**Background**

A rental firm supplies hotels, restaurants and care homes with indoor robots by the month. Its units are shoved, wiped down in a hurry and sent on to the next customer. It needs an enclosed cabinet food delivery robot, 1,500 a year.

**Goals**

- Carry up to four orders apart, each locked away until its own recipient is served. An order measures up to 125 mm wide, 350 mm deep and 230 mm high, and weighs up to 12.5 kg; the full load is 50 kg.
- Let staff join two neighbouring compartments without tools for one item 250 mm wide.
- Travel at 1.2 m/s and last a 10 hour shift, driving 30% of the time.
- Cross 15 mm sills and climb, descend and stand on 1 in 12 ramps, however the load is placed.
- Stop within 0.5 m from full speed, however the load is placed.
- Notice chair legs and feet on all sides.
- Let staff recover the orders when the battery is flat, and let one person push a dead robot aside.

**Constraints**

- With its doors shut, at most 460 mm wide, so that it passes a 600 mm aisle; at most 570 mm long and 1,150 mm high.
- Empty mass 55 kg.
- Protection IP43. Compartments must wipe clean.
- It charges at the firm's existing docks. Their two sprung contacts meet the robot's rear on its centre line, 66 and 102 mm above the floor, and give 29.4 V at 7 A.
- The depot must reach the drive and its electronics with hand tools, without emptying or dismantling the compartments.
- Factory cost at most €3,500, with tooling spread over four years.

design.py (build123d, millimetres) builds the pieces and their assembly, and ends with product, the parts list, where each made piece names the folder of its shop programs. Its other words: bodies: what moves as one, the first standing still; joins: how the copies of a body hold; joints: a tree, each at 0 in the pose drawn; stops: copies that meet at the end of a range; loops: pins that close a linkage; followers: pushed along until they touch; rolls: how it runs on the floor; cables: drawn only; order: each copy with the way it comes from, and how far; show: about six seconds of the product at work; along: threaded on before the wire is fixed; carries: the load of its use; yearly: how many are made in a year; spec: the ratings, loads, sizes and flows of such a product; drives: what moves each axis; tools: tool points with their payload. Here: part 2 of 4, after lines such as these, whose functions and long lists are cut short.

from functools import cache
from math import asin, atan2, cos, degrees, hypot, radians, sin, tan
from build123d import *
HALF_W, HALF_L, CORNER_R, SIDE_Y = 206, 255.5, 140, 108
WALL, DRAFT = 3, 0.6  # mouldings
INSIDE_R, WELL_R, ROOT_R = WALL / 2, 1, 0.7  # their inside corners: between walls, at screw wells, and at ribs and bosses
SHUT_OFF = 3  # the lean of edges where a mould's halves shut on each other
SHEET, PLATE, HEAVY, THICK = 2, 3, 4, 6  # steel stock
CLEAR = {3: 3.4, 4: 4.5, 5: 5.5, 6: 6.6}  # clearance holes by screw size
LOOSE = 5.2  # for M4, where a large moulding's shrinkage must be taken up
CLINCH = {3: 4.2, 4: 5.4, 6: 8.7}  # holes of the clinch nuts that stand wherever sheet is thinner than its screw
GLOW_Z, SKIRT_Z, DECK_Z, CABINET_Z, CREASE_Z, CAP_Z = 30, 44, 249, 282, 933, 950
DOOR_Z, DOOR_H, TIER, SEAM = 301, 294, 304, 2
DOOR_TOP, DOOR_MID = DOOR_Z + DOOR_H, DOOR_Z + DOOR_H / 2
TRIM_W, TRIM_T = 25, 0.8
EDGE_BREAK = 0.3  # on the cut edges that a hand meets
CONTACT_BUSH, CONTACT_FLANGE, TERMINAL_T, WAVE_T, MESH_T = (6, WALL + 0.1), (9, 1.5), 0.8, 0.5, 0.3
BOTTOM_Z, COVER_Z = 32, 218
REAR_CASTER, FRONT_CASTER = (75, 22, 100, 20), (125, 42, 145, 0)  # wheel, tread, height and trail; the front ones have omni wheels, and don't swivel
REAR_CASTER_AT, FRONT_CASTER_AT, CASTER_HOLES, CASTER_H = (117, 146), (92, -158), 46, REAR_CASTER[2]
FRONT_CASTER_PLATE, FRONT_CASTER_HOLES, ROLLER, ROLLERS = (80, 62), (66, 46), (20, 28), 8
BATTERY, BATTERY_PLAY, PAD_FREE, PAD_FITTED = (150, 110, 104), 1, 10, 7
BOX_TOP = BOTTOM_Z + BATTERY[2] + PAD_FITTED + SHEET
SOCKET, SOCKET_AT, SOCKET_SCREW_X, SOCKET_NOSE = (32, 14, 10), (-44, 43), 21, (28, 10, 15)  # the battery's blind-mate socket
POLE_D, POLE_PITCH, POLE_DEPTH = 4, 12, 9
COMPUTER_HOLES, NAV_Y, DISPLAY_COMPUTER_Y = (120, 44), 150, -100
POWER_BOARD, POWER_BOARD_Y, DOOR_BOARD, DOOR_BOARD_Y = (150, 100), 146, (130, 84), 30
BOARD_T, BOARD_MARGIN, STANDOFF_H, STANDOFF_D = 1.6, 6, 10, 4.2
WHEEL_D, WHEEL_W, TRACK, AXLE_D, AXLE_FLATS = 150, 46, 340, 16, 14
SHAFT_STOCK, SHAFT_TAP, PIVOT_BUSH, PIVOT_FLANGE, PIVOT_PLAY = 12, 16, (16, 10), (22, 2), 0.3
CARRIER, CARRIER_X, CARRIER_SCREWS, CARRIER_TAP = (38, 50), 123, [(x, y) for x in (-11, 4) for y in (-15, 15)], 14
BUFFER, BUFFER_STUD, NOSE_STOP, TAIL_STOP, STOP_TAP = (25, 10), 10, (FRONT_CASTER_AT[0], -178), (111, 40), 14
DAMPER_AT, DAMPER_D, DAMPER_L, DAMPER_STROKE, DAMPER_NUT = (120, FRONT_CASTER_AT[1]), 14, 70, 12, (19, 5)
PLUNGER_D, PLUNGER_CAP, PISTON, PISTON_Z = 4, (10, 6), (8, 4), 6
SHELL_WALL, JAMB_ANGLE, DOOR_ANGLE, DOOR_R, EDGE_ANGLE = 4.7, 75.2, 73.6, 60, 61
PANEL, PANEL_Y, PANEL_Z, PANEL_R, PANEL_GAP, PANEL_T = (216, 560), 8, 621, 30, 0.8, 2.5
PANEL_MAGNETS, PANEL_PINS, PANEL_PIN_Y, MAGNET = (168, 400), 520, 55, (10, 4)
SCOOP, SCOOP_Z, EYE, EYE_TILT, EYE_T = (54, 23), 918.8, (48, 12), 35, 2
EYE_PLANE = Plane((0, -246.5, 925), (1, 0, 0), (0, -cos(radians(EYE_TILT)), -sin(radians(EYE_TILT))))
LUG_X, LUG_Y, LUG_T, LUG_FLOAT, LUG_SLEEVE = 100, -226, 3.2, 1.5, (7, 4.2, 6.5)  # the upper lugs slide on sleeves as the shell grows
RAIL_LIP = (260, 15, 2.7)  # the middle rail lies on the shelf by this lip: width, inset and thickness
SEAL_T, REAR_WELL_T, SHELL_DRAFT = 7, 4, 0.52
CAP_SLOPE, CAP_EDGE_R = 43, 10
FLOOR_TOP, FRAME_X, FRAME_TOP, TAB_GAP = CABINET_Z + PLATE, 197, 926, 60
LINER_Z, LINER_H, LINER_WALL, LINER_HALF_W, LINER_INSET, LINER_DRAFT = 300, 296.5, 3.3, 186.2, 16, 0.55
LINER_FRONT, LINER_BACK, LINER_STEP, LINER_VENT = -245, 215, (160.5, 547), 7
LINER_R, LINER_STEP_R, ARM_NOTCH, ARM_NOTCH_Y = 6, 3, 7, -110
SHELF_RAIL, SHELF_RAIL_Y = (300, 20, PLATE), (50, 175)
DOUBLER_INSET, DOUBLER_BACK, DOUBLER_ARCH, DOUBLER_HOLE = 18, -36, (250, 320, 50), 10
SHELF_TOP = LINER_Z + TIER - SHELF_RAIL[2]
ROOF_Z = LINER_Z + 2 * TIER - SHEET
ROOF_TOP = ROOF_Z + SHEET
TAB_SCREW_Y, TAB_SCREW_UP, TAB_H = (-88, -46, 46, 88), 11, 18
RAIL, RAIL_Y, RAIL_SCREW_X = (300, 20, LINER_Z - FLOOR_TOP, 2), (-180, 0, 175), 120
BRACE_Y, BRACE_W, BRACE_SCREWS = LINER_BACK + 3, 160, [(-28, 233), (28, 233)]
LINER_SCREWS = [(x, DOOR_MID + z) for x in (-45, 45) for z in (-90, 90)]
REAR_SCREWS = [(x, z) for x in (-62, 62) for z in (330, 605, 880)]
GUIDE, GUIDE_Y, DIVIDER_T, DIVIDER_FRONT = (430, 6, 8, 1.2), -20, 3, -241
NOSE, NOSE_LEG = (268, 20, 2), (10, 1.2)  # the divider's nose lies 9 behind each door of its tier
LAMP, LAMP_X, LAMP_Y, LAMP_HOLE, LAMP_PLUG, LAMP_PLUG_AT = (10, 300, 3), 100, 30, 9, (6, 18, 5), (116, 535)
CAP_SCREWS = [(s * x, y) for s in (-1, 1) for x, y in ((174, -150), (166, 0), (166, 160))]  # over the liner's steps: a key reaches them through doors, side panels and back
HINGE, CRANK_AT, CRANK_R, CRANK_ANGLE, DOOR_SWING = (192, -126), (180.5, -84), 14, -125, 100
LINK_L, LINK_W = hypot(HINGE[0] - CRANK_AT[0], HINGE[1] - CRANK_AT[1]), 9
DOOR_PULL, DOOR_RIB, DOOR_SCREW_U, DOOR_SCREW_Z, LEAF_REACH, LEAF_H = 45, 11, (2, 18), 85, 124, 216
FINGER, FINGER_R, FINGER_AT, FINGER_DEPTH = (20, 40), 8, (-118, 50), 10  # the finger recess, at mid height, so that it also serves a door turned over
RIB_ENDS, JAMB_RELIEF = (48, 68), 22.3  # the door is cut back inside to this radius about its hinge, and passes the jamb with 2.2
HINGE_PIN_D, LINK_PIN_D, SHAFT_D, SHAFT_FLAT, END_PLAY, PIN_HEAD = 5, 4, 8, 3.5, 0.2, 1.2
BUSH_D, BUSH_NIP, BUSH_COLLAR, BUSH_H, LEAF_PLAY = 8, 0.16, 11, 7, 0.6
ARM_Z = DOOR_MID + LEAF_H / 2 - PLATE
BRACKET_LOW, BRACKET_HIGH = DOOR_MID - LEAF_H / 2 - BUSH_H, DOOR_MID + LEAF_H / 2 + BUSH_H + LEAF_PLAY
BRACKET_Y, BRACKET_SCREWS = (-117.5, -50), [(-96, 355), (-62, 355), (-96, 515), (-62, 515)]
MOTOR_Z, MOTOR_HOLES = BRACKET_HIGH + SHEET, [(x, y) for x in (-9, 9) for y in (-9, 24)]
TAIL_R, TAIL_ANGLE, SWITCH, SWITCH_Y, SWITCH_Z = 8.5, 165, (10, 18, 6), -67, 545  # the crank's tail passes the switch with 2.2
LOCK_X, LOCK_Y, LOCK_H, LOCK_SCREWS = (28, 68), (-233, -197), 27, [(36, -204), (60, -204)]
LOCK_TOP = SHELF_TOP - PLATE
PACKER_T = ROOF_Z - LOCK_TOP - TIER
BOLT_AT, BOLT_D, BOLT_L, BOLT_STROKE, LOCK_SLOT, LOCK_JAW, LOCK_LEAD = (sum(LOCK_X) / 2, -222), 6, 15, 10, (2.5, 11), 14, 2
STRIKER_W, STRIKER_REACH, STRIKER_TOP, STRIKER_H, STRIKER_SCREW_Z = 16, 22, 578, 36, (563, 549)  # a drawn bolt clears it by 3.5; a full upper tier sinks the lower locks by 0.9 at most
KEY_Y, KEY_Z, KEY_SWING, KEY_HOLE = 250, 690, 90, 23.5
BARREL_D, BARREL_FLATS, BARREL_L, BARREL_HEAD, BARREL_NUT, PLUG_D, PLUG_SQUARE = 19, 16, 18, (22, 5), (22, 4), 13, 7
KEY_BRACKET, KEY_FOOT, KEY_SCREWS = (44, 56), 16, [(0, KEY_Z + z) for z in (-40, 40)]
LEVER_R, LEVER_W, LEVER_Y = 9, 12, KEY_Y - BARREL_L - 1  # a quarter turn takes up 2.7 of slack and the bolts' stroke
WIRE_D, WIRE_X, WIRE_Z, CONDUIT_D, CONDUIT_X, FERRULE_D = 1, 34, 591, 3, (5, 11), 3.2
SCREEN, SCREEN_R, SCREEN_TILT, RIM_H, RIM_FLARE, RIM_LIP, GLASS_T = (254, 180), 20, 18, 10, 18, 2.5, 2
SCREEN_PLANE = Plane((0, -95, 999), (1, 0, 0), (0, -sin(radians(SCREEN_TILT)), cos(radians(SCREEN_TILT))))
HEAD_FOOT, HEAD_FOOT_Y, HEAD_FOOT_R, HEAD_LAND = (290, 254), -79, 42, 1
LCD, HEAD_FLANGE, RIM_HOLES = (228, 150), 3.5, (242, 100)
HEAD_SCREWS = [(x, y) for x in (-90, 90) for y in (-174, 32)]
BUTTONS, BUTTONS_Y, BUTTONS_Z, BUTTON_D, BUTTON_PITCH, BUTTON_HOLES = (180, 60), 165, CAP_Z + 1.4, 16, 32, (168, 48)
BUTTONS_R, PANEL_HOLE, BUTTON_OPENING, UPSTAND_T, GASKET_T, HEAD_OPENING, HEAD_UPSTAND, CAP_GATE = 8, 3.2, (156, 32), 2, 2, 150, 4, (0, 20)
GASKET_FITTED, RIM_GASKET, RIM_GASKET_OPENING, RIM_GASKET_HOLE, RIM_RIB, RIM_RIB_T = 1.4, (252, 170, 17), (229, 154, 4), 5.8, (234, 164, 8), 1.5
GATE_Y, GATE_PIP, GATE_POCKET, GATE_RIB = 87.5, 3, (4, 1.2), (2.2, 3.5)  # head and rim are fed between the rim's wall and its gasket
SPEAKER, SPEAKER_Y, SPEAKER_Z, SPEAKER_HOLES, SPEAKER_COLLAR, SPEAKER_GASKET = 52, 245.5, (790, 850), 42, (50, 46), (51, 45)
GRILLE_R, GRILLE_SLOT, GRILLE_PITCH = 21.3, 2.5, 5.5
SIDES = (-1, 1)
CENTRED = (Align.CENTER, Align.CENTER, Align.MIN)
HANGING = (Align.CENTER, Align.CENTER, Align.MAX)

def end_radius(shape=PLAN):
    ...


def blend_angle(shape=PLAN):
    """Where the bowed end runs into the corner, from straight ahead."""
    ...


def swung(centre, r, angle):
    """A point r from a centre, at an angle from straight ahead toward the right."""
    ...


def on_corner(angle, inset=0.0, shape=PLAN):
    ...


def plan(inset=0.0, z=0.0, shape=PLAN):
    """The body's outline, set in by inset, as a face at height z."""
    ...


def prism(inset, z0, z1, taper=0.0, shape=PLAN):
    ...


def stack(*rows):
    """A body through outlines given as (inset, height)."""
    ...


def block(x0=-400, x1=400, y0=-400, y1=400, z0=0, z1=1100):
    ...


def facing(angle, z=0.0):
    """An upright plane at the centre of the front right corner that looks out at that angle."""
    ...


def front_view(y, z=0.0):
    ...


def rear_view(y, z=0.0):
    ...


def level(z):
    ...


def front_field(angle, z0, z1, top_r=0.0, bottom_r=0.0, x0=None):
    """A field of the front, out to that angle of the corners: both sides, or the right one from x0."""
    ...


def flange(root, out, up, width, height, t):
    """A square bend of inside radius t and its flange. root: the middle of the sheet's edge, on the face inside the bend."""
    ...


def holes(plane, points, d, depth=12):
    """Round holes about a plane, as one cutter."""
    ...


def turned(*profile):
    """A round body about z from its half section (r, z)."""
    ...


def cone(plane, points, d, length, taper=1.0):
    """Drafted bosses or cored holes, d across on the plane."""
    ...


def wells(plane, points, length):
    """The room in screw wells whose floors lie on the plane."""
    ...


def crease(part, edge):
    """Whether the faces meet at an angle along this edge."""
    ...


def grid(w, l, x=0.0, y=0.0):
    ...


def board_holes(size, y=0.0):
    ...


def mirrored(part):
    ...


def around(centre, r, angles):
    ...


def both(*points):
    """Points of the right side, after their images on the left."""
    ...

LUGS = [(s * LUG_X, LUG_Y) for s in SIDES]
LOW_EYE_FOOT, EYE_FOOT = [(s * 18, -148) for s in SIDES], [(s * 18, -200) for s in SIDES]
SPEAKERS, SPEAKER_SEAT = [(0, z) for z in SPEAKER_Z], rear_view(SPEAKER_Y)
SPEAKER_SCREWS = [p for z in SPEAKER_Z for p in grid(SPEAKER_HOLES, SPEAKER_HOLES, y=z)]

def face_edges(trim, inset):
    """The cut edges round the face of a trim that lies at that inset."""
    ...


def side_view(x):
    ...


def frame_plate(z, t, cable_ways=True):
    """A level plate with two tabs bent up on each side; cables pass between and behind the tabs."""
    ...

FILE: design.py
def make_shelf_doubler():
    """Doubles the shelf's nose, back to its front tabs, so that a load in the upper tier doesn't sink the locks under it. The upper liner lies on it."""
    with BuildPart() as p:
        with BuildSketch(level(SHELF_TOP)):
            add(plan(DOUBLER_INSET))
            with Locations((0, DOUBLER_BACK)):
                Rectangle(500, 500, align=(Align.CENTER, Align.MAX), mode=Mode.INTERSECT)
            RectangleRounded(*DOUBLER_ARCH, mode=Mode.SUBTRACT)
            with Locations(*both(*LOCK_SCREWS)):  # the screws' heads lie in these
                Circle(DOUBLER_HOLE / 2, mode=Mode.SUBTRACT)
        extrude(amount=PLATE)
    return p.part


def make_roof_plate():
    top = level(ROOF_TOP)
    with BuildPart() as p:
        add(frame_plate(ROOF_Z, SHEET))
        with BuildSketch(top):
            with Locations((0, -HALF_L)):  # clears the scoop
                RectangleRounded(76, 48, 4)
            with Locations(*[(s * LAMP_X, LINER_BACK + 10) for s in SIDES]):  # lamp leads
                Circle(7)
            with Locations(*both(*LOCK_SCREWS)):
                Circle(CLEAR[4] / 2)
            with Locations(*both((112, -12), (112, 116))):  # lightening windows
                RectangleRounded(70, 110, 15)
        extrude(amount=-SHEET, mode=Mode.SUBTRACT)
        add(holes(top, CAP_SCREWS, LOOSE), mode=Mode.SUBTRACT)
        add(holes(top, board_holes(DOOR_BOARD, DOOR_BOARD_Y), STANDOFF_D), mode=Mode.SUBTRACT)
        add(holes(top, LUGS + BRACE_SCREWS + EYE_FOOT + grid(*COMPUTER_HOLES, y=DISPLAY_COMPUTER_Y), CLINCH[4]), mode=Mode.SUBTRACT)
    return p.part


TAB_SCREWS = [(y, z + TAB_SCREW_UP) for z in (FLOOR_TOP, SHELF_TOP, ROOF_TOP) for y in TAB_SCREW_Y]
DRIVE_SCREWS = [(y, z + k * TIER) for k in (0, 1) for y, z in BRACKET_SCREWS]


def make_right_side_frame():
    low, back = CABINET_Z + 2, SIDE_Y - SHEET
    with BuildPart() as p:
        with BuildSketch(side_view(FRAME_X)):
            Polygon((-SIDE_Y, low), (back, low), (back, FRAME_TOP), (-SIDE_Y, FRAME_TOP), align=None)
            with Locations(*[(18, DOOR_MID + 20 + k * TIER) for k in (0, 1)]):  # service windows
                RectangleRounded(116, 220, 15, mode=Mode.SUBTRACT)
            with Locations(*TAB_SCREWS, *DRIVE_SCREWS):
                Circle(CLEAR[4] / 2, mode=Mode.SUBTRACT)
            with Locations(*[(y, z + k * TIER) for k in (0, 1) for y, z in SWITCH_SCREWS]):  # room for the switch's nut
                Circle(4, mode=Mode.SUBTRACT)
            with Locations((PANEL_Y - PANEL_PIN_Y, PANEL_Z + PANEL_PINS / 2)):  # the side panel hangs on its upper pin; the lower one has a slot
                Circle(2.7, mode=Mode.SUBTRACT)
            with Locations((PANEL_Y - PANEL_PIN_Y, PANEL_Z - PANEL_PINS / 2)):
                SlotOverall(8, 5.4, rotation=90, mode=Mode.SUBTRACT)
        extrude(amount=SHEET)
        add(flange((FRAME_X, back, (FLOOR_TOP + 5 + FRAME_TOP) / 2), (0, 1, 0), (-1, 0, 0), FRAME_TOP - FLOOR_TOP - 5, 10, SHEET))
    return p.part


def make_left_side_frame():
    return mirrored(make_right_side_frame())


def make_rear_brace():
    z0, z1, back = FLOOR_TOP + 2 * SHEET, ROOF_Z - 2 * SHEET, BRACE_Y + SHEET
    with BuildPart() as p:
        with BuildSketch(front_view(back)):
            with Locations((0, (z0 + z1) / 2)):
                Rectangle(BRACE_W, z1 - z0)
            for k in (0, 1):
                with Locations((0, k * TIER)):
                    with Locations((0, DOOR_MID)):  # takes the liner's pilot
                        Circle(8, mode=Mode.SUBTRACT)
                    with Locations(*LINER_SCREWS):
                        Circle(LOOSE / 2, mode=Mode.SUBTRACT)
                    with Locations(*both((WIRE_X, WIRE_Z))):  # the release's conduits end here
                        Circle(FERRULE_D / 2, mode=Mode.SUBTRACT)
            with Locations(*REAR_SCREWS, *KEY_SCREWS):
                Circle(CLINCH[4] / 2, mode=Mode.SUBTRACT)
        extrude(amount=SHEET)
        for z, way, screw_d in ((z0, -1, 3), (z1, 1, 4)):
            add(flange((0, back, z), (0, 0, way), (0, 1, 0), 90, 21, SHEET))
            add(holes(level(z), BRACE_SCREWS, CLEAR[screw_d]), mode=Mode.SUBTRACT)
    return p.part


def channel(length, w, h, wall):
    """A channel along x that lies on its back."""
    with BuildPart() as p:
        with BuildSketch(Plane.YZ):
            Rectangle(w, h, align=(Align.CENTER, Align.MIN))
            with Locations((0, wall)):
                Rectangle(w - 2 * wall, h, align=(Align.CENTER, Align.MIN), mode=Mode.SUBTRACT)
        extrude(amount=length / 2, both=True)
    return p.part


def make_floor_rail():
    with BuildPart() as p:
        add(channel(*RAIL))
        with Locations(*[(s * RAIL_SCREW_X, 0) for s in SIDES]):
            Hole(CLEAR[3] / 2)
    return p.part


def make_shelf_rail():
    with BuildPart() as p:
        Box(*SHELF_RAIL, align=CENTRED)
    return p.part


def make_divider_guide():
    return channel(*GUIDE)


# ================================================================ Liners and dividers
def liner_lean(y):
    return (y - LINER_FRONT) * tan(radians(LINER_DRAFT))


def ceiling(y):
    """The inside of the lower liner's top. The floor lies level, so the top takes the draft of both."""
    return LINER_Z + LINER_H - LINER_WALL - 2 * liner_lean(y)


@cache
def liner_body(wall=0.0):
    """A tub that opens to the front; the steps along its top make room for the door drives."""
    with BuildPart() as p:
        for y in (LINER_FRONT, LINER_BACK - wall):
            lean = liner_lean(y)
            x, step_x = LINER_HALF_W - wall - lean, LINER_STEP[0] - wall - lean
            z0, step_z, z1 = LINER_Z + wall, LINER_STEP[1] - wall - 2 * lean, LINER_Z + LINER_H - wall - 2 * lean
            half = [(x, z0), (x, step_z), (step_x, step_z), (step_x, z1)]
            with BuildSketch(front_view(y)) as s:
                Polygon(*half, *[(-u, v) for u, v in reversed(half)], align=None)
                fillet([v for v in s.vertices() if abs(abs(v.X) - step_x) + abs(v.Y - step_z) < 0.01], LINER_STEP_R + wall)
        loft(ruled=True)
        add(block(y0=SIDE_Y) - prism(10 + wall, 0, 700), mode=Mode.SUBTRACT)
        fillet([e for e in p.edges() if e.center().Y > LINER_FRONT + 1 and crease(p.part, e)], LINER_R - wall)
    return p.part


def arm_notches():
    """Where the hinge arms and the locks pass the liner's walls; the notches widen toward the mouth."""
    arms = [((HALF_W, ARM_NOTCH_Y, DOOR_MID + s * (LEAF_H - PLATE) / 2), (110, ARM_NOTCH)) for s in SIDES]
    lock = ((LOCK_AT[0], LOCK_Y[1] + 1, LOCK_TOP - LOCK_H / 2), (LOCK_W + 2, LOCK_H))
    with BuildPart() as p:
        for root, size in (*arms, lock):
            with BuildSketch(Plane(root, (1, 0, 0), (0, -cos(radians(LINER_DRAFT)), sin(radians(LINER_DRAFT))))):
                Rectangle(*size)
            extrude(amount=root[1] - LINER_FRONT + 5, taper=-SHUT_OFF)
        with BuildSketch(facing(DOOR_PULL, LINER_STEP[1] - 12).offset(LEAF_REACH - PLATE - 3)):
            with Locations((12, 0)):
                Rectangle(50, 40)
        extrude(amount=20)
        mirror(about=Plane.YZ)
    return p.part


LAMP_HOLES = [(s * LAMP_X, ceiling(LINER_BACK) - 8) for s in SIDES]


def make_liner(drilled=True):
    with BuildPart() as p:
        add(liner_body())
        add(liner_body(LINER_WALL), mode=Mode.SUBTRACT)
        add(block(y1=-SIDE_Y) - prism(LINER_INSET, 0, 700), mode=Mode.SUBTRACT)
        add(arm_notches(), mode=Mode.SUBTRACT)
        # screw bosses and a pilot for the brace
        add(cone(rear_view(LINER_BACK - 1), LINER_SCREWS, 10, BRACE_Y - LINER_BACK + 1, 3))
        add(cone(front_view(LINER_BACK - 1), LINER_SCREWS, 9.5, 11, 3))
        add(cone(front_view(BRACE_Y), LINER_SCREWS, 3.4, 12.5, 1.2), mode=Mode.SUBTRACT)
        add(cone(rear_view(LINER_BACK - 1), [(0, DOOR_MID)], 15.5, 6, 3))
        add(cone(rear_view(LINER_BACK - LINER_WALL), [(0, DOOR_MID)], 9, 5, 3), mode=Mode.SUBTRACT)
        add(cone(front_view(LINER_BACK + 1), LAMP_HOLES, LAMP_HOLE, 6, 3), mode=Mode.SUBTRACT)
        if drilled:  # lets steam out
            add(holes(rear_view(LINER_BACK), [(0, DOOR_MID)], LINER_VENT, 20), mode=Mode.SUBTRACT)
    return p.part


def make_divider():
    back, low = LINER_BACK - LINER_WALL, LINER_Z + LINER_WALL + GUIDE[3]
    high = [ceiling(y) - GUIDE[3] - 0.8 for y in (back, DIVIDER_FRONT)]
    with BuildPart() as p:
        with BuildSketch(Plane.YZ) as s:
            Polygon((DIVIDER_FRONT, low), (back, low), (back, high[0]), (DIVIDER_FRONT, high[1]), align=None)
            fillet(s.vertices(), 8)
        extrude(amount=DIVIDER_T / 2, both=True)
    return p.part


def nose_section():
    """A tee with a slot for the divider's edge, which lies at y = 0."""
    (_, w, t), (leg, wall), slot = NOSE, NOSE_LEG, DIVIDER_T / 2 + 0.05
    half = [(w / 2, -t), (w / 2, 0), (slot + wall, 0), (slot + wall, leg), (slot, leg), (slot, 0)]
    return half + [(-x, y) for x, y in reversed(half)]


def make_divider_nose():
    """The divider's grip. Either shut door holds it in, and it backs the seam between them."""
    with BuildPart() as p:
        with BuildSketch():
            Polygon(*nose_section(), align=None)
        extrude(amount=NOSE[0] / 2, both=True)
    return p.part


# ================================================================ Cabinet skin
@cache
def shell_room():
    """The room inside the front shell; its sides open toward the rear."""
    x, z0, z1 = HALF_W - SHELL_WALL, CABINET_Z - 60, CREASE_Z + 60
    wide = x + (2 * SIDE_Y + 1) * tan(radians(SHELL_DRAFT))
    with BuildPart() as p:
        add(prism(SHELL_WALL, z0, z1) & block(y1=-SIDE_Y))
        with BuildSketch(level(z0)):
            Polygon((-x, -SIDE_Y), (x, -SIDE_Y), (wide, SIDE_Y + 1), (-wide, SIDE_Y + 1), align=None)
        extrude(amount=z1 - z0)
    return p.part


def cabinet_body(wall, bevel):
    """The cabinet's outer shape; its top and bottom edges are bevelled for draft."""
    past = bevel / wall
    return stack((wall + 1, CABINET_Z - past), (0, CABINET_Z + bevel), (0, CREASE_Z - bevel), (wall + 1, CREASE_Z + past))


def panel_openings():
    with BuildPart() as p:
        with BuildSketch(side_view(HALF_W - 6)):
            with Locations((PANEL_Y, PANEL_Z)):
                RectangleRounded(PANEL[0] + 2 * PANEL_GAP, PANEL[1] + 2 * PANEL_GAP, PANEL_R + PANEL_GAP)
        extrude(amount=10, taper=-1)
        mirror(about=Plane.YZ)
    return p.part


def scoop(seat, seat_size, y, size, z):
    """A funnel from a slot on a slanted plane to a slot on the front."""
    with BuildPart() as p:
        with BuildSketch(seat):
            SlotOverall(*seat_size)
        with BuildSketch(front_view(y, z)):
            SlotOverall(*size)
        loft(ruled=True)
    return p.part


def scoop_hollow():
    return scoop(EYE_PLANE, (EYE[0] + 0.6, EYE[1] + 0.6), -HALF_L - 0.3, SCOOP, SCOOP_Z)


LUG_HOLES = [(FLOOR_TOP, CLEAR[3]), (ROOF_TOP + LUG_FLOAT, LUG_SLEEVE[0] + 0.3)]


def make_front_shell(drilled=True):
    head = DOOR_TOP + TIER + SEAM
    with BuildPart() as p:
        add(cabinet_body(SHELL_WALL, 0.4) & block(y1=SIDE_Y))
        add(shell_room(), mode=Mode.SUBTRACT)
        # two door openings; the middle rail between them slopes back under the upper doors
        lower = stack((8, DOOR_Z - 1.5), (-1, DOOR_Z - 2.1), (-1, DOOR_TOP + 1.1), (8, DOOR_TOP + 0.5))
        upper = stack((8, DOOR_TOP + 9), (2.5, DOOR_TOP + 8.5), (0, DOOR_TOP + 4), (-1, DOOR_TOP + 3.9), (-1, head + 0.1), (8, head - 0.5))
        add((lower + upper) & front_field(JAMB_ANGLE, CABINET_Z + 5, head + 0.3, top_r=DOOR_R), mode=Mode.SUBTRACT)
        add(panel_openings(), mode=Mode.SUBTRACT)
        # scoop of the upper camera
        add(scoop(EYE_PLANE.offset(-2.5), (EYE[0] + 4, EYE[1] + 3), 2 - HALF_L, (SCOOP[0] + 8, SCOOP[1] + 5.5), SCOOP_Z - 0.2))
        add(scoop_hollow(), mode=Mode.SUBTRACT)
        with BuildSketch(front_view(-238, EYE_PLANE.origin.Z)):
            SlotOverall(EYE[0] - 3, EYE[1] - 4.5)
        extrude(amount=12, taper=1, mode=Mode.SUBTRACT)
        # lip of the middle rail
        with BuildSketch(rear_view(SHELL_WALL - HALF_L - 1, SHELF_TOP + RAIL_LIP[2] / 2)):
            Rectangle(RAIL_LIP[0], RAIL_LIP[2])
        add(extrude(amount=45, taper=SHELL_DRAFT, mode=Mode.PRIVATE) & (prism(SHELL_WALL - 1, 0, 700) - prism(RAIL_LIP[1], 0, 700)))
        # lugs for the floor and roof plates
        for z, d in LUG_HOLES:
            with BuildSketch(rear_view(-HALF_L, z + 1.65)):
                with Locations(*[(x, 0) for x, _ in LUGS]):
                    Rectangle(20, 3.7)
            lugs = extrude(amount=HALF_L + LUG_Y + 8, taper=DRAFT, mode=Mode.PRIVATE)
            add((lugs & prism(2, z - 5, z + 10)) - (prism(SHELL_WALL + 0.5, z - 5, z)))
            if drilled:
                add(holes(level(z), LUGS, d), mode=Mode.SUBTRACT)
    return p.part


def rear_wells():
    return wells(rear_view(BRACE_Y + SHEET + REAR_WELL_T), REAR_SCREWS, 40)

@cache
def rear_room():
    """The room inside the rear shell; its round corners run out straight toward the seam"""
    (x, y), z0, z1 = on_corner(90 - SHUT_OFF, WALL), CABINET_Z - 60, CREASE_Z + 60
    wide = x + (1 - y - SIDE_Y) * tan(radians(SHUT_OFF))
    with BuildPart() as p:
        add(prism(WALL, z0, z1) & block(y0=-y))
        with BuildSketch(level(z0)):
            Polygon((-wide, SIDE_Y - 1), (wide, SIDE_Y - 1), (x, -y), (-x, -y), align=None)
        extrude(amount=z1 - z0)
    return p.part


def make_rear_shell():
    """Closes the back; its seam lies where the sides begin to round"""
    with BuildPart() as p:
        add(cabinet_body(WALL, 0.7) & block(y0=SIDE_Y))
        add(rear_room(), mode=Mode.SUBTRACT)
        add(panel_openings(), mode=Mode.SUBTRACT)
        add(cone(rear_view(BRACE_Y + SHEET), REAR_SCREWS, 14.5, 40, -1) & prism(1, CABINET_Z, CREASE_Z))
        fillet(p.edges(Select.NEW), WELL_R)
        add(rear_wells(), mode=Mode.SUBTRACT)
        add(holes(rear_view(BRACE_Y + SHEET), REAR_SCREWS, LOOSE), mode=Mode.SUBTRACT)
        with BuildSketch(rear_view(HALF_L - 12, 920)):  # vents for the roof space
            with GridLocations(9, 0, 13, 1):
                SlotOverall(14, 3, rotation=90)
        extrude(amount=14, taper=-1, mode=Mode.SUBTRACT)
        # each speaker is screwed down on four bosses and squeezes its gasket by 30% on a collar; the grille's slots reach the collar's floor and drain it
        collar, inside = SPEAKER_SEAT.offset(MESH_T + GASKET_FITTED), prism(1, CABINET_Z, CREASE_Z)
        add((cone(collar, SPEAKERS, SPEAKER_COLLAR[0], 10, -1) - cone(collar, SPEAKERS, SPEAKER_COLLAR[1], 10)) & inside)
        fillet(p.edges(Select.NEW), ROOT_R)
        add(cone(SPEAKER_SEAT, SPEAKER_SCREWS, 6, 10, -1) & inside)
        fillet(p.edges(Select.NEW), ROOT_R)
        add(cone(SPEAKER_SEAT, SPEAKER_SCREWS, 2.35, 7.5, 0.5), mode=Mode.SUBTRACT)
        with BuildSketch(rear_view(HALF_L - WALL - 1)):
            for x in (GRILLE_PITCH * k for k in range(-3, 4)):
                with Locations(*[(x, z) for z in SPEAKER_Z]):
                    SlotCenterToCenter(2 * (GRILLE_R**2 - x**2) ** 0.5, GRILLE_SLOT, rotation=90)
            with Locations((0, KEY_Z)):  # the release key's lock
                Circle(KEY_HOLE / 2)
        extrude(amount=WALL + 2, taper=-1, mode=Mode.SUBTRACT)
    return p.part


PANEL_STAND = HALF_W - FRAME_X - SHEET


def make_side_panel():
    """Service cover; its face is z = 0."""
    inside = Plane((0, 0, -PANEL_T), (1, 0, 0), (0, 0, -1))
    with BuildPart() as p:
        with BuildSketch():
            RectangleRounded(*PANEL, PANEL_R)
        extrude(amount=-PANEL_T)
        with BuildSketch(inside):  # ribs
            with GridLocations(0, 110, 1, 5):
                Rectangle(PANEL[0] - 20, 1.5)
        extrude(amount=2)
        # magnet cups, and a pin at top and bottom
        add(cone(inside, grid(*PANEL_MAGNETS), MAGNET[0] + 3.6, PANEL_STAND - PANEL_T - 0.2))
        add(cone(level(-PANEL_STAND), grid(*PANEL_MAGNETS), MAGNET[0] + 0.25, MAGNET[1]), mode=Mode.SUBTRACT)
        add(cone(inside, [(-PANEL_PIN_Y, s * PANEL_PINS / 2) for s in SIDES], 5.3, PANEL_STAND + 1, 1.5))
    return p.part


def make_high_window():
    with BuildPart() as p:
        with BuildSketch():
            SlotOverall(*EYE)
        extrude(amount=EYE_T)
    return p.part


# ================================================================ Doors
DOOR_SCREWS = [(u, DOOR_MID + s * DOOR_SCREW_Z) for u in DOOR_SCREW_U for s in SIDES]
BOLT_U, _, BOLT_N = facing(DOOR_PULL).to_local_coords(Vector(BOLT_AT))
STRIKER_SEAT, STRIKER_SCREWS = facing(DOOR_PULL).offset(BOLT_N + STRIKER_REACH), [(BOLT_U, z) for z in STRIKER_SCREW_Z]
RIB_Z = [DOOR_Z + 2 + k * (DOOR_H - 4) / 4 for k in range(5)]  # the outer two meet the seals


def finger_recess(wall=0.0):
    """The room of a door's finger recess, or with a wall its outside. It follows the mould's draw, and so reaches back behind its lip."""
    with BuildPart() as p:
        with BuildSketch(facing(DOOR_PULL, DOOR_MID).offset(FINGER_AT[1])):
            with Locations((FINGER_AT[0], 0)):
                RectangleRounded(FINGER[0] + 2 * wall, FINGER[1] + 2 * wall, FINGER_R + wall)
        extrude(amount=70, taper=-1)
        add(prism(FINGER_DEPTH + wall, 0, 700), mode=Mode.SUBTRACT)
    return p.part


def door(top_r):
    """The right door of the lower tier's height, with its top corner rounded by top_r."""
    seat, bow, corner = facing(DOOR_PULL).offset(LEAF_REACH), (0, end_radius() - HALF_L), on_corner(0, CORNER_R)
    full, low = [DOOR_RIB] * len(RIB_Z), [WALL + 0.6] * len(RIB_Z)  # the ribs run out low where the door passes the jamb
    runs = [(bow, end_radius(), 0, blend_angle(), full), (corner, CORNER_R, blend_angle(), RIB_ENDS[0], full),
            (corner, CORNER_R, *RIB_ENDS, full[1:] + low[:1] if top_r else full), (corner, CORNER_R, RIB_ENDS[1], 80, low)]
    with BuildPart() as p:
        for centre, r, start, end, ribs in runs:
            with BuildSketch(Plane((*centre, 0), (*swung((0, 0), 1, start), 0), (-cos(radians(start)), -sin(radians(start)), 0))):
                inside = [(r - depth, z + dz) for z, rib in zip(RIB_Z, ribs) for depth, dz in ((WALL, -1), (rib, (rib - WALL) / 32 - 1), (rib, 1 - (rib - WALL) / 32), (WALL, 1))]
                Polygon((r, DOOR_TOP), (r - WALL, DOOR_TOP), *reversed(inside), (r - WALL, DOOR_Z), (r, DOOR_Z), align=None)
            revolve(axis=Axis((*centre, 0), (0, 0, 1)), revolution_arc=end - start)
        add(front_field(DOOR_ANGLE, DOOR_Z, DOOR_TOP, top_r=top_r, x0=SEAM / 2), mode=Mode.INTERSECT)
        add(holes(level(DOOR_MID), [HINGE], 2 * JAMB_RELIEF, DOOR_H + 2), mode=Mode.SUBTRACT)
        add(finger_recess(WALL) & prism(1, 0, 700))
        add(finger_recess(), mode=Mode.SUBTRACT)
        fillet(p.edges(Select.NEW), WELL_R)
        # bosses for leaf and striker; a lower door is turned over for the left side, so it has the striker's at both ends
        strikers = STRIKER_SCREWS + ([] if top_r else [(u, 2 * DOOR_MID - z) for u, z in STRIKER_SCREWS])
        for plane, points, length in ((seat, DOOR_SCREWS, 16), (STRIKER_SEAT, strikers, 20)):
            add(cone(plane, points, 7, length, -1) & prism(1, 0, 700))
            add(cone(plane, points, 2.9, 11, 0.5), mode=Mode.SUBTRACT)
    return p.part


def make_lower_door():
    return door(0)


@cache
def make_upper_right_door():
    return door(DOOR_R)


def make_upper_left_door():
    return mirrored(make_upper_right_door())


def door_trim(top_r):
    with BuildPart() as p:
        add(prism(-TRIM_T, DOOR_Z, DOOR_TOP) - prism(0, 0, 700))
        add(front_field(DOOR_ANGLE, DOOR_Z, DOOR_TOP, top_r=top_r, x0=SEAM / 2), mode=Mode.INTERSECT)
        add(front_field(DOOR_ANGLE - degrees(TRIM_W / CORNER_R), 0, DOOR_TOP - TRIM_W if top_r else 700, top_r=top_r and top_r - TRIM_W), mode=Mode.SUBTRACT)
        fillet(face_edges(p.part, 0), EDGE_BREAK)
    return p.part


def make_lower_door_trim():
    return door_trim(0)


def make_upper_right_trim():
    return door_trim(DOOR_R)


def make_upper_left_trim():
    return mirrored(make_upper_right_trim())


# ================================================================ Door drives
LEVER_AT, CRANK_PIN_AT = swung(HINGE, CRANK_R, CRANK_ANGLE), swung(CRANK_AT, CRANK_R, CRANK_ANGLE)
REAMED = 0.03
LOCK_W, LOCK_L, LOCK_AT = LOCK_X[1] - LOCK_X[0], LOCK_Y[1] - LOCK_Y[0], (sum(LOCK_X) / 2, sum(LOCK_Y) / 2)
LOCK_HOLES = [(x - LOCK_AT[0], y - LOCK_AT[1]) for x, y in LOCK_SCREWS]


def make_hinge_leaf():
    """Two gooseneck arms on a web that the door is screwed to; the arms reach round the jamb."""
    web = facing(DOOR_PULL).offset(LEAF_REACH - 2 * PLATE)
    u0, u1 = DOOR_SCREW_U[0] - 7, DOOR_SCREW_U[1] + 7
    at = lambda u, n=0: tuple(web.from_local_coords((u, 0, n)))[:2]
    x, y = HINGE
    with BuildSketch() as arm:
        Polygon(at(u0), at(u1), at(u1, -3), (x - 24, y - 36), (x - 24, y + 1.5), (x - 12, y + 1.5), (x - 2, y - 3), (x, y + 4), (x - 11, y + 11), (x - 38, y + 11), (x - 38, y - 42), at(u0, -9), align=None)
        fillet([v for v in arm.vertices() if v.X < x - 37 and v.Y > y], 10)
        fillet([v for v in arm.vertices() if abs(v.X - x + 24) < 0.1 and v.Y > y], 2)
        with Locations(HINGE):
            Circle(5.5)
            Circle((HINGE_PIN_D + REAMED) / 2, mode=Mode.SUBTRACT)
        with Locations(LEVER_AT):
            Circle(5)
            Circle((LINK_PIN_D + REAMED) / 2, mode=Mode.SUBTRACT)
    with BuildPart() as p:
        extrude(arm.sketch.moved(Pos(0, 0, ARM_Z)), PLATE, dir=(0, 0, 1))
        add(flange((*at((u0 + u1) / 2), ARM_Z), web.z_dir, (0, 0, -1), u1 - u0, ARM_Z - DOOR_MID, PLATE))
        mirror(about=level(DOOR_MID))
        add(holes(facing(DOOR_PULL).offset(LEAF_REACH), DOOR_SCREWS, 4), mode=Mode.SUBTRACT)
    return p.part


SWITCH_SCREWS = [(SWITCH_Y, SWITCH_Z)]
MOTOR_SCREWS = [(CRANK_AT[0] + x, CRANK_AT[1] + y) for x, y in MOTOR_HOLES]


def make_right_hinge_bracket():
    """Carries both hinge bushes, the gearmotor and the switch that reports open. The lower flange is short, so that a driver passes it to the motor's screws."""
    (y0, y1), (x, y), inner = BRACKET_Y, HINGE, FRAME_X - SHEET
    root, z0, z1 = inner - SHEET, BRACKET_LOW + SHEET, BRACKET_HIGH - SHEET
    with BuildPart() as p:
        with BuildSketch(side_view(inner)):
            Polygon((y0, z0), (y1, z0), (y1, z1), (y0, z1), align=None)
        extrude(amount=SHEET)
        for z, way, reach, width in ((z0, -1, 8.5, 19), (z1, 1, 31.5, y1 - y0)):
            add(flange((inner, y0 + width / 2, z), (0, 0, way), (-1, 0, 0), width, reach, SHEET))
            with BuildSketch(level(z + way * SHEET)):
                Polygon((inner - reach, y0), (x - 6.2, y), (x + 6, y + 2), (root, y0 - 2), (root, y0), align=None)
                with Locations(HINGE):
                    Circle(6.5)
                    Circle(BUSH_D / 2, mode=Mode.SUBTRACT)
            extrude(amount=SHEET, dir=(0, 0, way))
        add(holes(level(MOTOR_Z), MOTOR_SCREWS, CLEAR[3], 2 * SHEET), mode=Mode.SUBTRACT)
        add(holes(level(MOTOR_Z), [CRANK_AT], SHAFT_D + 2, 2 * SHEET), mode=Mode.SUBTRACT)
        add(holes(side_view(FRAME_X), BRACKET_SCREWS, CLINCH[4], 2 * SHEET), mode=Mode.SUBTRACT)
        add(holes(side_view(FRAME_X), SWITCH_SCREWS, CLINCH[3], 2 * SHEET), mode=Mode.SUBTRACT)
    return p.part


def make_left_hinge_bracket():
    return mirrored(make_right_hinge_bracket())


TAIL_AT, CRANK_HUB_R, CRANK_MAGNET, D_PLAY = around((0, 0), TAIL_R, [TAIL_ANGLE])[0], 8, (4, 4), 0.08


def make_crank():
    """Its arm lies along x. A D-hole takes the torque and a set screw the play; the tail carries a magnet, so the crank is of non-magnetic steel."""
    with BuildPart() as p:
        with BuildSketch():
            Circle(CRANK_HUB_R)
            SlotCenterPoint((CRANK_R / 2, 0), (CRANK_R, 0), LINK_W)
            SlotCenterPoint((TAIL_AT[0] / 2, TAIL_AT[1] / 2), TAIL_AT, 8)
        extrude(amount=THICK / 2, both=True)
        with BuildSketch():
            Circle(SHAFT_D / 2 + D_PLAY)
            with Locations((0, SHAFT_FLAT + D_PLAY)):
                Rectangle(SHAFT_D, 1, align=(Align.CENTER, Align.MIN), mode=Mode.SUBTRACT)
        extrude(amount=THICK / 2, both=True, mode=Mode.SUBTRACT)
        with Locations((CRANK_R, 0)):
            Hole((LINK_PIN_D + REAMED) / 2)
        with Locations(TAIL_AT):
            Hole(CRANK_MAGNET[0] / 2 + 0.05)
        add(holes(rear_view(CRANK_HUB_R - 1), [(0, 0)], 3, 8), mode=Mode.SUBTRACT)
    return p.part


def make_link():
    with BuildPart() as p:
        with BuildSketch():
            SlotCenterToCenter(LINK_L, LINK_W)
            with GridLocations(LINK_L, 0, 2, 1):
                Circle((LINK_PIN_D + REAMED) / 2, mode=Mode.SUBTRACT)
        extrude(amount=PLATE)
    return p.part


def make_striker():
    """An angle on the door; the lock's bolt drops through the eye in its tongue."""
    root = STRIKER_SEAT.from_local_coords((BOLT_U, STRIKER_TOP - PLATE, -2 * PLATE))
    with BuildPart() as p:
        with BuildSketch(Plane(root, STRIKER_SEAT.z_dir, (0, 0, 1))):
            with Locations((2 * PLATE - STRIKER_REACH, 0)):
                Rectangle(STRIKER_REACH - 2 * PLATE, STRIKER_W, align=(Align.MIN, Align.CENTER))
                Circle(STRIKER_W / 2)
                Circle(BOLT_D / 2 + 1, mode=Mode.SUBTRACT)
        extrude(amount=PLATE)
        add(flange(tuple(root), STRIKER_SEAT.z_dir, (0, 0, -1), STRIKER_W, STRIKER_H - PLATE, PLATE))
        add(holes(STRIKER_SEAT, STRIKER_SCREWS, 4, 2 * PLATE + 1), mode=Mode.SUBTRACT)
    return p.part


def make_lock_packer():
    """Lies between the roof plate and an upper lock."""
    with BuildPart() as p:
        with BuildSketch():
            RectangleRounded(LOCK_W, LOCK_L, 2)
            with Locations(*LOCK_HOLES):
                Circle(CLEAR[4] / 2, mode=Mode.SUBTRACT)
        extrude(amount=PACKER_T)
    return p.part


def make_key_bracket():
    """A hat on the rear brace. Its top holds the key's lock by the flats, and its two legs are the conduits' stops."""
    (width, height), inside = KEY_BRACKET, KEY_Y - SHEET
    leg = inside - BRACE_Y - 3 * SHEET
    with BuildPart() as p:
        with BuildSketch(rear_view(inside, KEY_Z)):
            Rectangle(width, height - 2 * SHEET)
            add(barrel_section(0.3), mode=Mode.SUBTRACT)
        extrude(amount=SHEET)
        for s in SIDES:
            add(flange((0, inside, KEY_Z + s * (height / 2 - SHEET)), (0, 0, s), (0, -1, 0), width, leg, SHEET))
            add(flange((0, inside - leg, KEY_Z + s * (height / 2 + SHEET)), (0, -1, 0), (0, 0, s), width, KEY_FOOT, SHEET))
            add(holes(level(KEY_Z + s * height / 2), [(s * x, LEVER_Y - SHEET / 2) for x in CONDUIT_X], FERRULE_D, 3 * SHEET), mode=Mode.SUBTRACT)
        add(holes(front_view(BRACE_Y + SHEET), KEY_SCREWS, CLEAR[4], 3 * SHEET), mode=Mode.SUBTRACT)
    return p.part


def barrel_section(play=0.0):
    """The double D of a standard 19 mm cam lock."""
    with BuildSketch() as s:
        Circle((BARREL_D + play) / 2)
        Rectangle(BARREL_FLATS + play, 2 * BARREL_D, mode=Mode.INTERSECT)
    return s.sketch


def make_key_lever():
    """Sits on the plug's square. One arm pulls the two wires of the upper tier, the other those of the lower."""
    with BuildPart() as p:
        with BuildSketch():
            SlotOverall(2 * LEVER_R + 8, LEVER_W)
            Rectangle(PLUG_SQUARE + 0.2, PLUG_SQUARE + 0.2, mode=Mode.SUBTRACT)
            with GridLocations(2 * LEVER_R, 0, 2, 1):
                Circle(FERRULE_D / 2, mode=Mode.SUBTRACT)
        extrude(amount=SHEET)
    return p.part


def make_hinge_bush():
    """The neck is pressed into the bracket; the collar is the arm's thrust face."""
    bore, neck = HINGE_PIN_D / 2 + 0.15, (BUSH_D + BUSH_NIP) / 2
    with BuildPart() as p:
        add(turned((bore, -SHEET), (BUSH_D / 2 - 0.3, -SHEET), (neck, 0.5 - SHEET), (neck, 0), (BUSH_COLLAR / 2, 0), (BUSH_COLLAR / 2 - 0.1, BUSH_H), (bore + 0.3, BUSH_H), (bore, BUSH_H - 0.3)))
    return p.part


CLIPS = {HINGE_PIN_D: (4, 9, 0.7), LINK_PIN_D: (3.2, 7, 0.6)}  # DIN 6799: groove, outside, thickness
HINGE_GRIP, LINK_GRIP, CRANK_GRIP = PLATE + BUSH_H + SHEET + LEAF_PLAY + END_PLAY, 2 * PLATE + 1.5 * END_PLAY, THICK + PLATE + 1.5 * END_PLAY


def pin_profile(d, grip):
    """A headed pin with a clip groove; the head bears at z = 0."""
    r, (groove, _, t) = d / 2 - 0.01, CLIPS[d]
    past, end = -grip - t - 0.05, -grip - t - 1.5
    return [(0, PIN_HEAD), (d / 2 + 1, PIN_HEAD), (d / 2 + 1, 0), (r, 0), (r, -grip), (groove / 2, -grip), (groove / 2, past), (r, past), (r, end + 0.4), (r - 0.4, end), (0, end)]


def make_hinge_pin():
    return turned(*pin_profile(HINGE_PIN_D, HINGE_GRIP))


def make_link_pin():
    return turned(*pin_profile(LINK_PIN_D, LINK_GRIP))


def make_crank_pin():
    return turned(*pin_profile(LINK_PIN_D, CRANK_GRIP))


# ================================================================ Cap and head
@cache
def cap_body(wall=0.0):
    with BuildPart() as p:
        add(prism(wall / cos(radians(CAP_SLOPE)), CREASE_Z, CAP_Z - wall, CAP_SLOPE))
        fillet(p.faces().sort_by(Axis.Z)[-1].edges(), CAP_EDGE_R - wall)
    return p.part


def cap_relief():
    """A step inside the cap's foot, which clears the front shell's gate"""
    return prism(WALL + 0.5, CREASE_Z, CREASE_Z + 0.6)


def make_cap():
    under = CAP_Z - WALL
    button_screws, openings = grid(*BUTTON_HOLES, y=BUTTONS_Y), [(HEAD_OPENING, HEAD_OPENING, HEAD_FOOT_Y, 20), (*BUTTON_OPENING, BUTTONS_Y, 6)]
    with BuildPart() as p:
        add(cap_body())
        add([cap_body(WALL), cap_relief()], mode=Mode.SUBTRACT)
        # legs with inserts that stand on the roof plate
        add(cone(level(ROOF_TOP), CAP_SCREWS, 9.5, under - ROOF_TOP + 1, -DRAFT))
        add(cone(level(ROOF_TOP), CAP_SCREWS, 5, 7, 0.01), mode=Mode.SUBTRACT)
        add(cone(level(ROOF_TOP), CAP_SCREWS, 4.8, under - ROOF_TOP, DRAFT), mode=Mode.SUBTRACT)
        with BuildSketch(level(ROOF_TOP)):  # two props take a blow on the stop button
            with Locations(*[(s * 48, BUTTONS_Y + 44) for s in SIDES]):
                Rectangle(12, 1.2)
                Rectangle(1.2, 12)
        extrude(amount=under - ROOF_TOP + 1, taper=-DRAFT)
        # upstands keep water from the openings under the head and the button panel; the panel is screwed down on its own
        for (w, l, y, r), height in zip(openings, (HEAD_UPSTAND, BUTTONS_Z - CAP_Z)):
            with BuildSketch(level(CAP_Z)):
                with Locations((0, y)):
                    RectangleRounded(w + 2 * UPSTAND_T, l + 2 * UPSTAND_T, r + UPSTAND_T)
            extrude(amount=height, taper=1)
        add(cone(level(CAP_Z), [CAP_GATE], 4.4, HEAD_UPSTAND))  # the gate's pip, under the head
        add(cone(level(CAP_Z - 10), button_screws, 6, 8, -1))
        add(cone(Plane((0, 0, CAP_Z), (1, 0, 0), (0, 0, -1)), [(x, -y) for x, y in button_screws], 2.35, 8, 0.5), mode=Mode.SUBTRACT)
        with BuildSketch(level(CAP_Z)):  # the head's screw holes
            with Locations(*HEAD_SCREWS):
                Circle(2)
        extrude(amount=-WALL, mode=Mode.SUBTRACT)
        with BuildSketch(level(CAP_Z + HEAD_UPSTAND)):
            for w, l, y, r in openings:
                with Locations((0, y)):
                    RectangleRounded(w, l, r)
        extrude(amount=-HEAD_UPSTAND - WALL, taper=-1, mode=Mode.SUBTRACT)
    return p.part


RIM_OUT = RIM_H * tan(radians(RIM_FLARE))
RIM_SEAT = SCREEN_PLANE.offset(-RIM_H)


@cache
def head_body(wall=0.0):
    """The wedge under the screen: it flares from the rim down to the cap."""
    top = (SCREEN[0] + 2 * RIM_OUT, SCREEN[1] + 2 * RIM_OUT, SCREEN_R + RIM_OUT)
    seat, foot = RIM_SEAT.origin, CAP_Z + HEAD_LAND
    with BuildPart() as p:
        for rise, spread in ((0, 1), (0.5, 0.38), (1, 0)):
            tilt = radians(SCREEN_TILT * rise)
            middle = (0, seat.Y + (HEAD_FOOT_Y - seat.Y) * spread, foot + (seat.Z - foot) * rise)
            with BuildSketch(Plane(middle, (1, 0, 0), (0, -sin(tilt), cos(tilt)))):
                w, l, r = (a + (b - a) * spread for a, b in zip(top, (*HEAD_FOOT, HEAD_FOOT_R)))
                # the wall is cut more slantwise toward the foot, and most on the shallow front
                lie, front = wall * (1 + 0.35 * spread), wall * (0.6 + 1.4 * spread)
                with Locations((0, front / 2)):
                    RectangleRounded(w - 2 * lie, l - 2 * lie - front, r - lie)
        loft()
        extrude(p.faces().filter_by(Plane.XY).sort_by(Axis.Z)[0], HEAD_LAND)
        if wall:
            split(bisect_by=RIM_SEAT.offset(-HEAD_FLANGE), keep=Keep.BOTTOM)
    return p.part


@cache
def head_room():
    with BuildPart() as p:
        add(head_body(WALL))
        fillet(p.faces().filter_by(RIM_SEAT)[0].edges(), INSIDE_R)
    return p.part


HEAD_GATE, RIM_GATE = (RIM_SEAT.from_local_coords((0, s * GATE_Y)) for s in (1, -1))


def make_head(drilled=True):
    crest = RIM_SEAT.from_local_coords((0, SCREEN[1] / 2 + RIM_OUT))
    with BuildPart() as p:
        add(head_body())
        add(head_room(), mode=Mode.SUBTRACT)
        # inside the screen rim: the pip of its own gate, and a pocket that clears the rim's gate
        add(cone(level(HEAD_GATE.Z - 1), [(0, HEAD_GATE.Y)], GATE_PIP, crest.Z - HEAD_GATE.Z + 1))
        add(cone(level(RIM_GATE.Z - GATE_POCKET[1]), [(0, RIM_GATE.Y)], GATE_POCKET[0], HEAD_FLANGE, -SHUT_OFF), mode=Mode.SUBTRACT)
        with BuildSketch(level(CAP_Z + 8)):  # opening behind the screen
            with Locations((0, RIM_SEAT.origin.Y)):
                RectangleRounded(LCD[0] - 6, LCD[1] - 16, 10)
        extrude(amount=70, taper=1, mode=Mode.SUBTRACT)
        # bosses for the screws from below
        add(cone(level(CAP_Z), HEAD_SCREWS, 7, 40, -1) & head_body(1))
        add(cone(level(CAP_Z), HEAD_SCREWS, 2.9, 11, 0.5), mode=Mode.SUBTRACT)
        if drilled:
            add(holes(RIM_SEAT, grid(*RIM_HOLES), 3.2, 2 * HEAD_FLANGE + 0.2), mode=Mode.SUBTRACT)
    return p.part


GLASS = (SCREEN[0] - 2 * RIM_LIP, SCREEN[1] - 2 * RIM_LIP, SCREEN_R - RIM_LIP)


def rim_room():
    with BuildPart() as p:
        with BuildSketch(level(-RIM_H)):
            RectangleRounded(SCREEN[0] + 2 * RIM_OUT - 5, SCREEN[1] + 2 * RIM_OUT - 5, SCREEN_R + RIM_OUT - 2.5)
        extrude(amount=RIM_H - GLASS_T - 2.2, taper=RIM_FLARE)
        fillet(p.faces().sort_by(Axis.Z)[-1].edges(), INSIDE_R)
    return p.part


def make_screen_rim():
    """Frames the glass; the screen's face is z = 0."""
    with BuildPart() as p:
        with BuildSketch(level(-RIM_H)):
            RectangleRounded(SCREEN[0] + 2 * RIM_OUT, SCREEN[1] + 2 * RIM_OUT, SCREEN_R + RIM_OUT)
        extrude(amount=RIM_H, taper=RIM_FLARE)
        add(rim_room(), mode=Mode.SUBTRACT)
        with BuildSketch():
            RectangleRounded(*GLASS)
        extrude(amount=-GLASS_T, mode=Mode.SUBTRACT)
        fillet(p.edges().filter_by_position(Axis.Z, -GLASS_T - 0.1, 0.1 - GLASS_T), ROOT_R)
        with BuildSketch(level(GASKET_FITTED - RIM_H)):  # a rib presses the gasket on the head
            RectangleRounded(*RIM_RIB)
            RectangleRounded(RIM_RIB[0] - 2 * RIM_RIB_T, RIM_RIB[1] - 2 * RIM_RIB_T, RIM_RIB[2] - RIM_RIB_T, mode=Mode.SUBTRACT)
        extrude(amount=RIM_H - GASKET_FITTED - GLASS_T - 1, taper=-1)
        fillet(p.edges(Select.NEW), ROOT_R)
        with BuildSketch(level(-GLASS_T)):
            RectangleRounded(LCD[0] + 2, LCD[1] + 2, 3)
        extrude(amount=-3, mode=Mode.SUBTRACT)
        add(cone(level(-RIM_H), grid(*RIM_HOLES), RIM_GASKET_HOLE, RIM_H - GLASS_T - 1, -1))
        add(cone(level(-RIM_H), grid(*RIM_HOLES), 2.35, 6.6, 0.5), mode=Mode.SUBTRACT)
        with BuildSketch(level(-RIM_H)):  # the gate's rib
            with Locations((0, GATE_RIB[1] / 2 - GATE_Y)):
                Rectangle(GATE_RIB[0], 2 * GATE_RIB[1], align=(Align.CENTER, Align.MAX))
        add(extrude(amount=RIM_H, taper=-DRAFT, mode=Mode.PRIVATE) & rim_room())
    return p.part


def make_rim_gasket():
    """Foam, drawn free; it lies on the head inside the screen rim and hugs its bosses, and the rim's rib squeezes it by 30%"""
    with BuildPart() as p:
        with BuildSketch():
            RectangleRounded(*RIM_GASKET)
            RectangleRounded(*RIM_GASKET_OPENING, mode=Mode.SUBTRACT)
            with Locations(*grid(*RIM_HOLES)):
                Circle(RIM_GASKET_HOLE / 2, mode=Mode.SUBTRACT)
        extrude(amount=GASKET_T)
    return p.part


def make_button_panel():
    """Carries the stop, power and wheel release buttons, the debug port and the colour camera"""
    with BuildPart() as p:
        with BuildSketch():
            RectangleRounded(*BUTTONS, BUTTONS_R)
            with GridLocations(BUTTON_PITCH, 0, 5, 1):
                Circle(BUTTON_D / 2 + 0.15, mode=Mode.SUBTRACT)
            with Locations(*grid(*BUTTON_HOLES)):
                Circle(PANEL_HOLE / 2, mode=Mode.SUBTRACT)
        extrude(amount=SHEET)
    return p.part


GASKET_OPENING, GASKET_OPENING_R = [size + 2 * UPSTAND_T + 1 for size in BUTTON_OPENING], 8.5


def make_panel_gasket():
    """Foam, drawn free; the button panel squeezes it by 30% before it meets the upstand"""
    with BuildPart() as p:
        with BuildSketch():
            RectangleRounded(*BUTTONS, BUTTONS_R)
            RectangleRounded(*GASKET_OPENING, GASKET_OPENING_R, mode=Mode.SUBTRACT)
            with Locations(*grid(*BUTTON_HOLES)):
                Circle(PANEL_HOLE / 2, mode=Mode.SUBTRACT)
        extrude(amount=GASKET_T)
    return p.part


# ================================================================ Bought units
def make_hub_axle():
    """Axle, stator and brake of the hub motor; z points outward from the wheel's middle."""
    inner, shoulder = CARRIER_X - CARRIER[0] / 2 - TRACK / 2, CARRIER_X + CARRIER[0] / 2 - TRACK / 2
    with BuildPart() as p:
        add(turned((0, inner), (AXLE_D / 2 - 0.5, inner), (AXLE_D / 2, inner + 0.5), (AXLE_D / 2, shoulder), (12, shoulder), (12, -14), (49, -14), (49, 14), (8, 14), (8, 20), (0, 20)))
        for y0, y1 in ((AXLE_FLATS / 2, 20), (-20, -AXLE_FLATS / 2)):
            add(block(-20, 20, y0, y1, inner, shoulder), mode=Mode.SUBTRACT)
    return p.part


RIM_D = 118


def make_hub_shell():
    w, r = WHEEL_W / 2 - 1, RIM_D / 2
    with BuildPart() as p:
        add(turned((0, w), (r - 12, w), (r - 9, w - 2), (r, w - 2), (r, 2 - w), (r - 9, 2 - w), (r - 12, -w), (12.05, -w), (12.05, -14.1), (49.5, -14.1), (49.5, 14.1), (8.05, 14.1), (8.05, 20.1), (0, 20.1)))
    return p.part


def make_tyre():
    with BuildPart() as p:
        Cylinder(WHEEL_D / 2, WHEEL_W)
        fillet(p.edges().filter_by(GeomType.CIRCLE), 8)
        Hole(RIM_D / 2)
    return p.part


def caster_axle(size):
    d, _, height, trail = size
    return (0, trail, d / 2 - height)


def make_caster_plate():
    with BuildPart() as p:
        with BuildSketch():
            RectangleRounded(62, 62, 6)
            with Locations(*grid(CASTER_HOLES, CASTER_HOLES)):
                Circle(CLEAR[6] / 2, mode=Mode.SUBTRACT)
        extrude(amount=-3)
        add(turned((0, -3), (23, -3), (23, -9), (6, -9), (6, -16.1), (10, -16.1), (10, -19), (0, -19)))
    return p.part


def make_caster_fork():
    (_, y, z), half = caster_axle(REAR_CASTER), REAR_CASTER[1] / 2 + 1
    with BuildPart() as p:
        add(turned((6.05, -9), (24, -9), (24, -16), (6.05, -16)))
        for x in (-half - 3, half):
            with BuildSketch(side_view(x)):
                Polygon((-15, -15), (y - 9, z - 3), (y + 9, z), (15, -15), align=None)
                with Locations((y, z)):
                    Circle(10)
            extrude(amount=3)
        with Locations((0, y, z)):
            Cylinder(4, 2 * half + 7, rotation=(0, 90, 0))
    return p.part


def make_caster_wheel():
    d, tread = REAR_CASTER[:2]
    with BuildPart() as p:
        Cylinder(d / 2, tread)
        fillet(p.edges().filter_by(GeomType.CIRCLE), tread / 4)
        Cylinder(8, tread + 1.8)
        Hole(4.05)
    return p.part


def make_front_caster_fork():
    z, half = caster_axle(FRONT_CASTER)[2], FRONT_CASTER[1] / 2 + 1
    with BuildPart() as p:
        with BuildSketch():
            RectangleRounded(*FRONT_CASTER_PLATE, 6)
            with Locations(*grid(*FRONT_CASTER_HOLES)):
                Circle(CLEAR[6] / 2, mode=Mode.SUBTRACT)
        extrude(amount=-3)
        for x in (-half - 3, half):
            with BuildSketch(side_view(x)):
                Polygon((-28, -3), (-12, z), (12, z), (28, -3), align=None)
                with Locations((0, z)):
                    Circle(12)
            extrude(amount=3)
        with Locations((0, 0, z)):
            Cylinder(5, 2 * half + 7, rotation=(0, 90, 0))
    return p.part


def make_front_caster_wheel():
    """Omni wheel: two rows of barrel rollers, half a pitch apart, let it run sideways."""
    (d, tread, _, _), (roller_d, roller_l), half_pitch = FRONT_CASTER, ROLLER, 180 / ROLLERS
    seat = (d - roller_d) / 2
    with BuildPart() as roller:
        with BuildSketch():
            with Locations((-seat, 0)):
                Circle(d / 2)
            Rectangle(roller_d, roller_l, align=(Align.MIN, Align.CENTER), mode=Mode.INTERSECT)
        revolve(axis=Axis.Y)
        Cylinder(2.5, 2 * seat * tan(radians(half_pitch)) - 4, rotation=(90, 0, 0))
    with BuildPart() as p:
        Cylinder(seat - roller_d / 2 - 1, tread - 4)
        Cylinder(14, tread + 1.8)
        for row, side in enumerate(SIDES):
            with Locations((0, 0, side * (tread - roller_d) / 2)):
                with PolarLocations(seat - 3, ROLLERS, (row + 1) * half_pitch):
                    Box(20, 7, 10)
                with PolarLocations(seat, ROLLERS, row * half_pitch):
                    add(roller.part)
        Hole(5.05)
    return p.part


def make_damper():
    """Its threaded case stands on z = 0; the plunger comes out below."""
    r, bore, room = DAMPER_D / 2, PLUNGER_D / 2 + 0.05, PISTON[0] / 2 + 0.05
    end = PISTON_Z + PISTON[1] + DAMPER_STROKE
    return turned((bore, 0), (r - 1, 0), (r, 1), (r, DAMPER_L - 1), (r - 1, DAMPER_L), (0, DAMPER_L), (0, end), (room, end), (room, PISTON_Z), (bore, PISTON_Z))

def make_damper_plunger():
    (cap_d, cap_h), r, top = PLUNGER_CAP, PLUNGER_D / 2, PISTON_Z + PISTON[1]
    tip = -DAMPER_STROKE - cap_h
    return turned((0, tip), (1, tip), (cap_d / 2, tip + 1.5), (cap_d / 2, -DAMPER_STROKE), (r, -DAMPER_STROKE), (r, PISTON_Z), (PISTON[0] / 2, PISTON_Z), (PISTON[0] / 2, top), (0, top))


def make_pivot_bush():
    """Its flange stands on z = 0."""
    (d, length), (flange_d, t), bore = PIVOT_BUSH, PIVOT_FLANGE, SHAFT_STOCK / 2 + 0.005
    r = d / 2 + 0.02
    return turned((bore + 0.4, t), (flange_d / 2, t), (flange_d / 2, 0), (r, 0), (r, t + 0.5 - length), (r - 0.5, t - length), (bore, t - length), (bore, t - 0.4))


def make_buffer():
    """Rubber on a steel stud, which rises from z = 0."""
    d, h = BUFFER
    return turned((0, -h), (d / 2, -h), (d / 2, 0), (3, 0), (3, BUFFER_STUD), (0, BUFFER_STUD))


def unit(size, ears=None, bolts=(), d=0.0, sockets=()):
    """A cased unit on z = 0, with a mounting flange (w, l, t) and its sockets as blocks."""
    with BuildPart() as p:
        with BuildSketch():
            RectangleRounded(*size[:2], 2)
        extrude(amount=size[2])
        if ears:
            with BuildSketch():
                RectangleRounded(*ears[:2], 2)
                with Locations(*bolts):
                    Circle(d / 2, mode=Mode.SUBTRACT)
            extrude(amount=ears[2])
        for socket in sockets:
            add(block(*socket))
    return p.part


def finned(part, size):
    with BuildPart() as p:
        add(part)
        with Locations((0, 0, size[2])):
            with GridLocations(8, 0, int(size[0] // 8) - 1, 1):
                Box(4, size[1], 6, align=HANGING, mode=Mode.SUBTRACT)
    return p.part


DRIVER, COMPUTER = (104, 90, 34), (108, 72, 30)
COMPUTER_PORTS = [-45 + 15 * k for k in range(7)]


def make_battery():
    """Its plug lies in a pocket of the top, behind a funnel that finds the socket."""
    with BuildPart() as p:
        add(unit(BATTERY))
        with BuildSketch(level(BATTERY[2])):
            with Locations(SOCKET_AT):
                RectangleRounded(SOCKET_NOSE[0] + 4, SOCKET_NOSE[1] + 4, 4)
        floor = BOX_TOP - SOCKET_NOSE[2] - BOTTOM_Z - 1
        extrude(amount=floor - BATTERY[2], taper=15, mode=Mode.SUBTRACT)
        with Locations((*SOCKET_AT, floor)):
            with GridLocations(POLE_PITCH, 0, 2, 1):
                Cylinder(POLE_D / 2, BATTERY[2] - floor - 1, align=CENTRED)
    return p.part
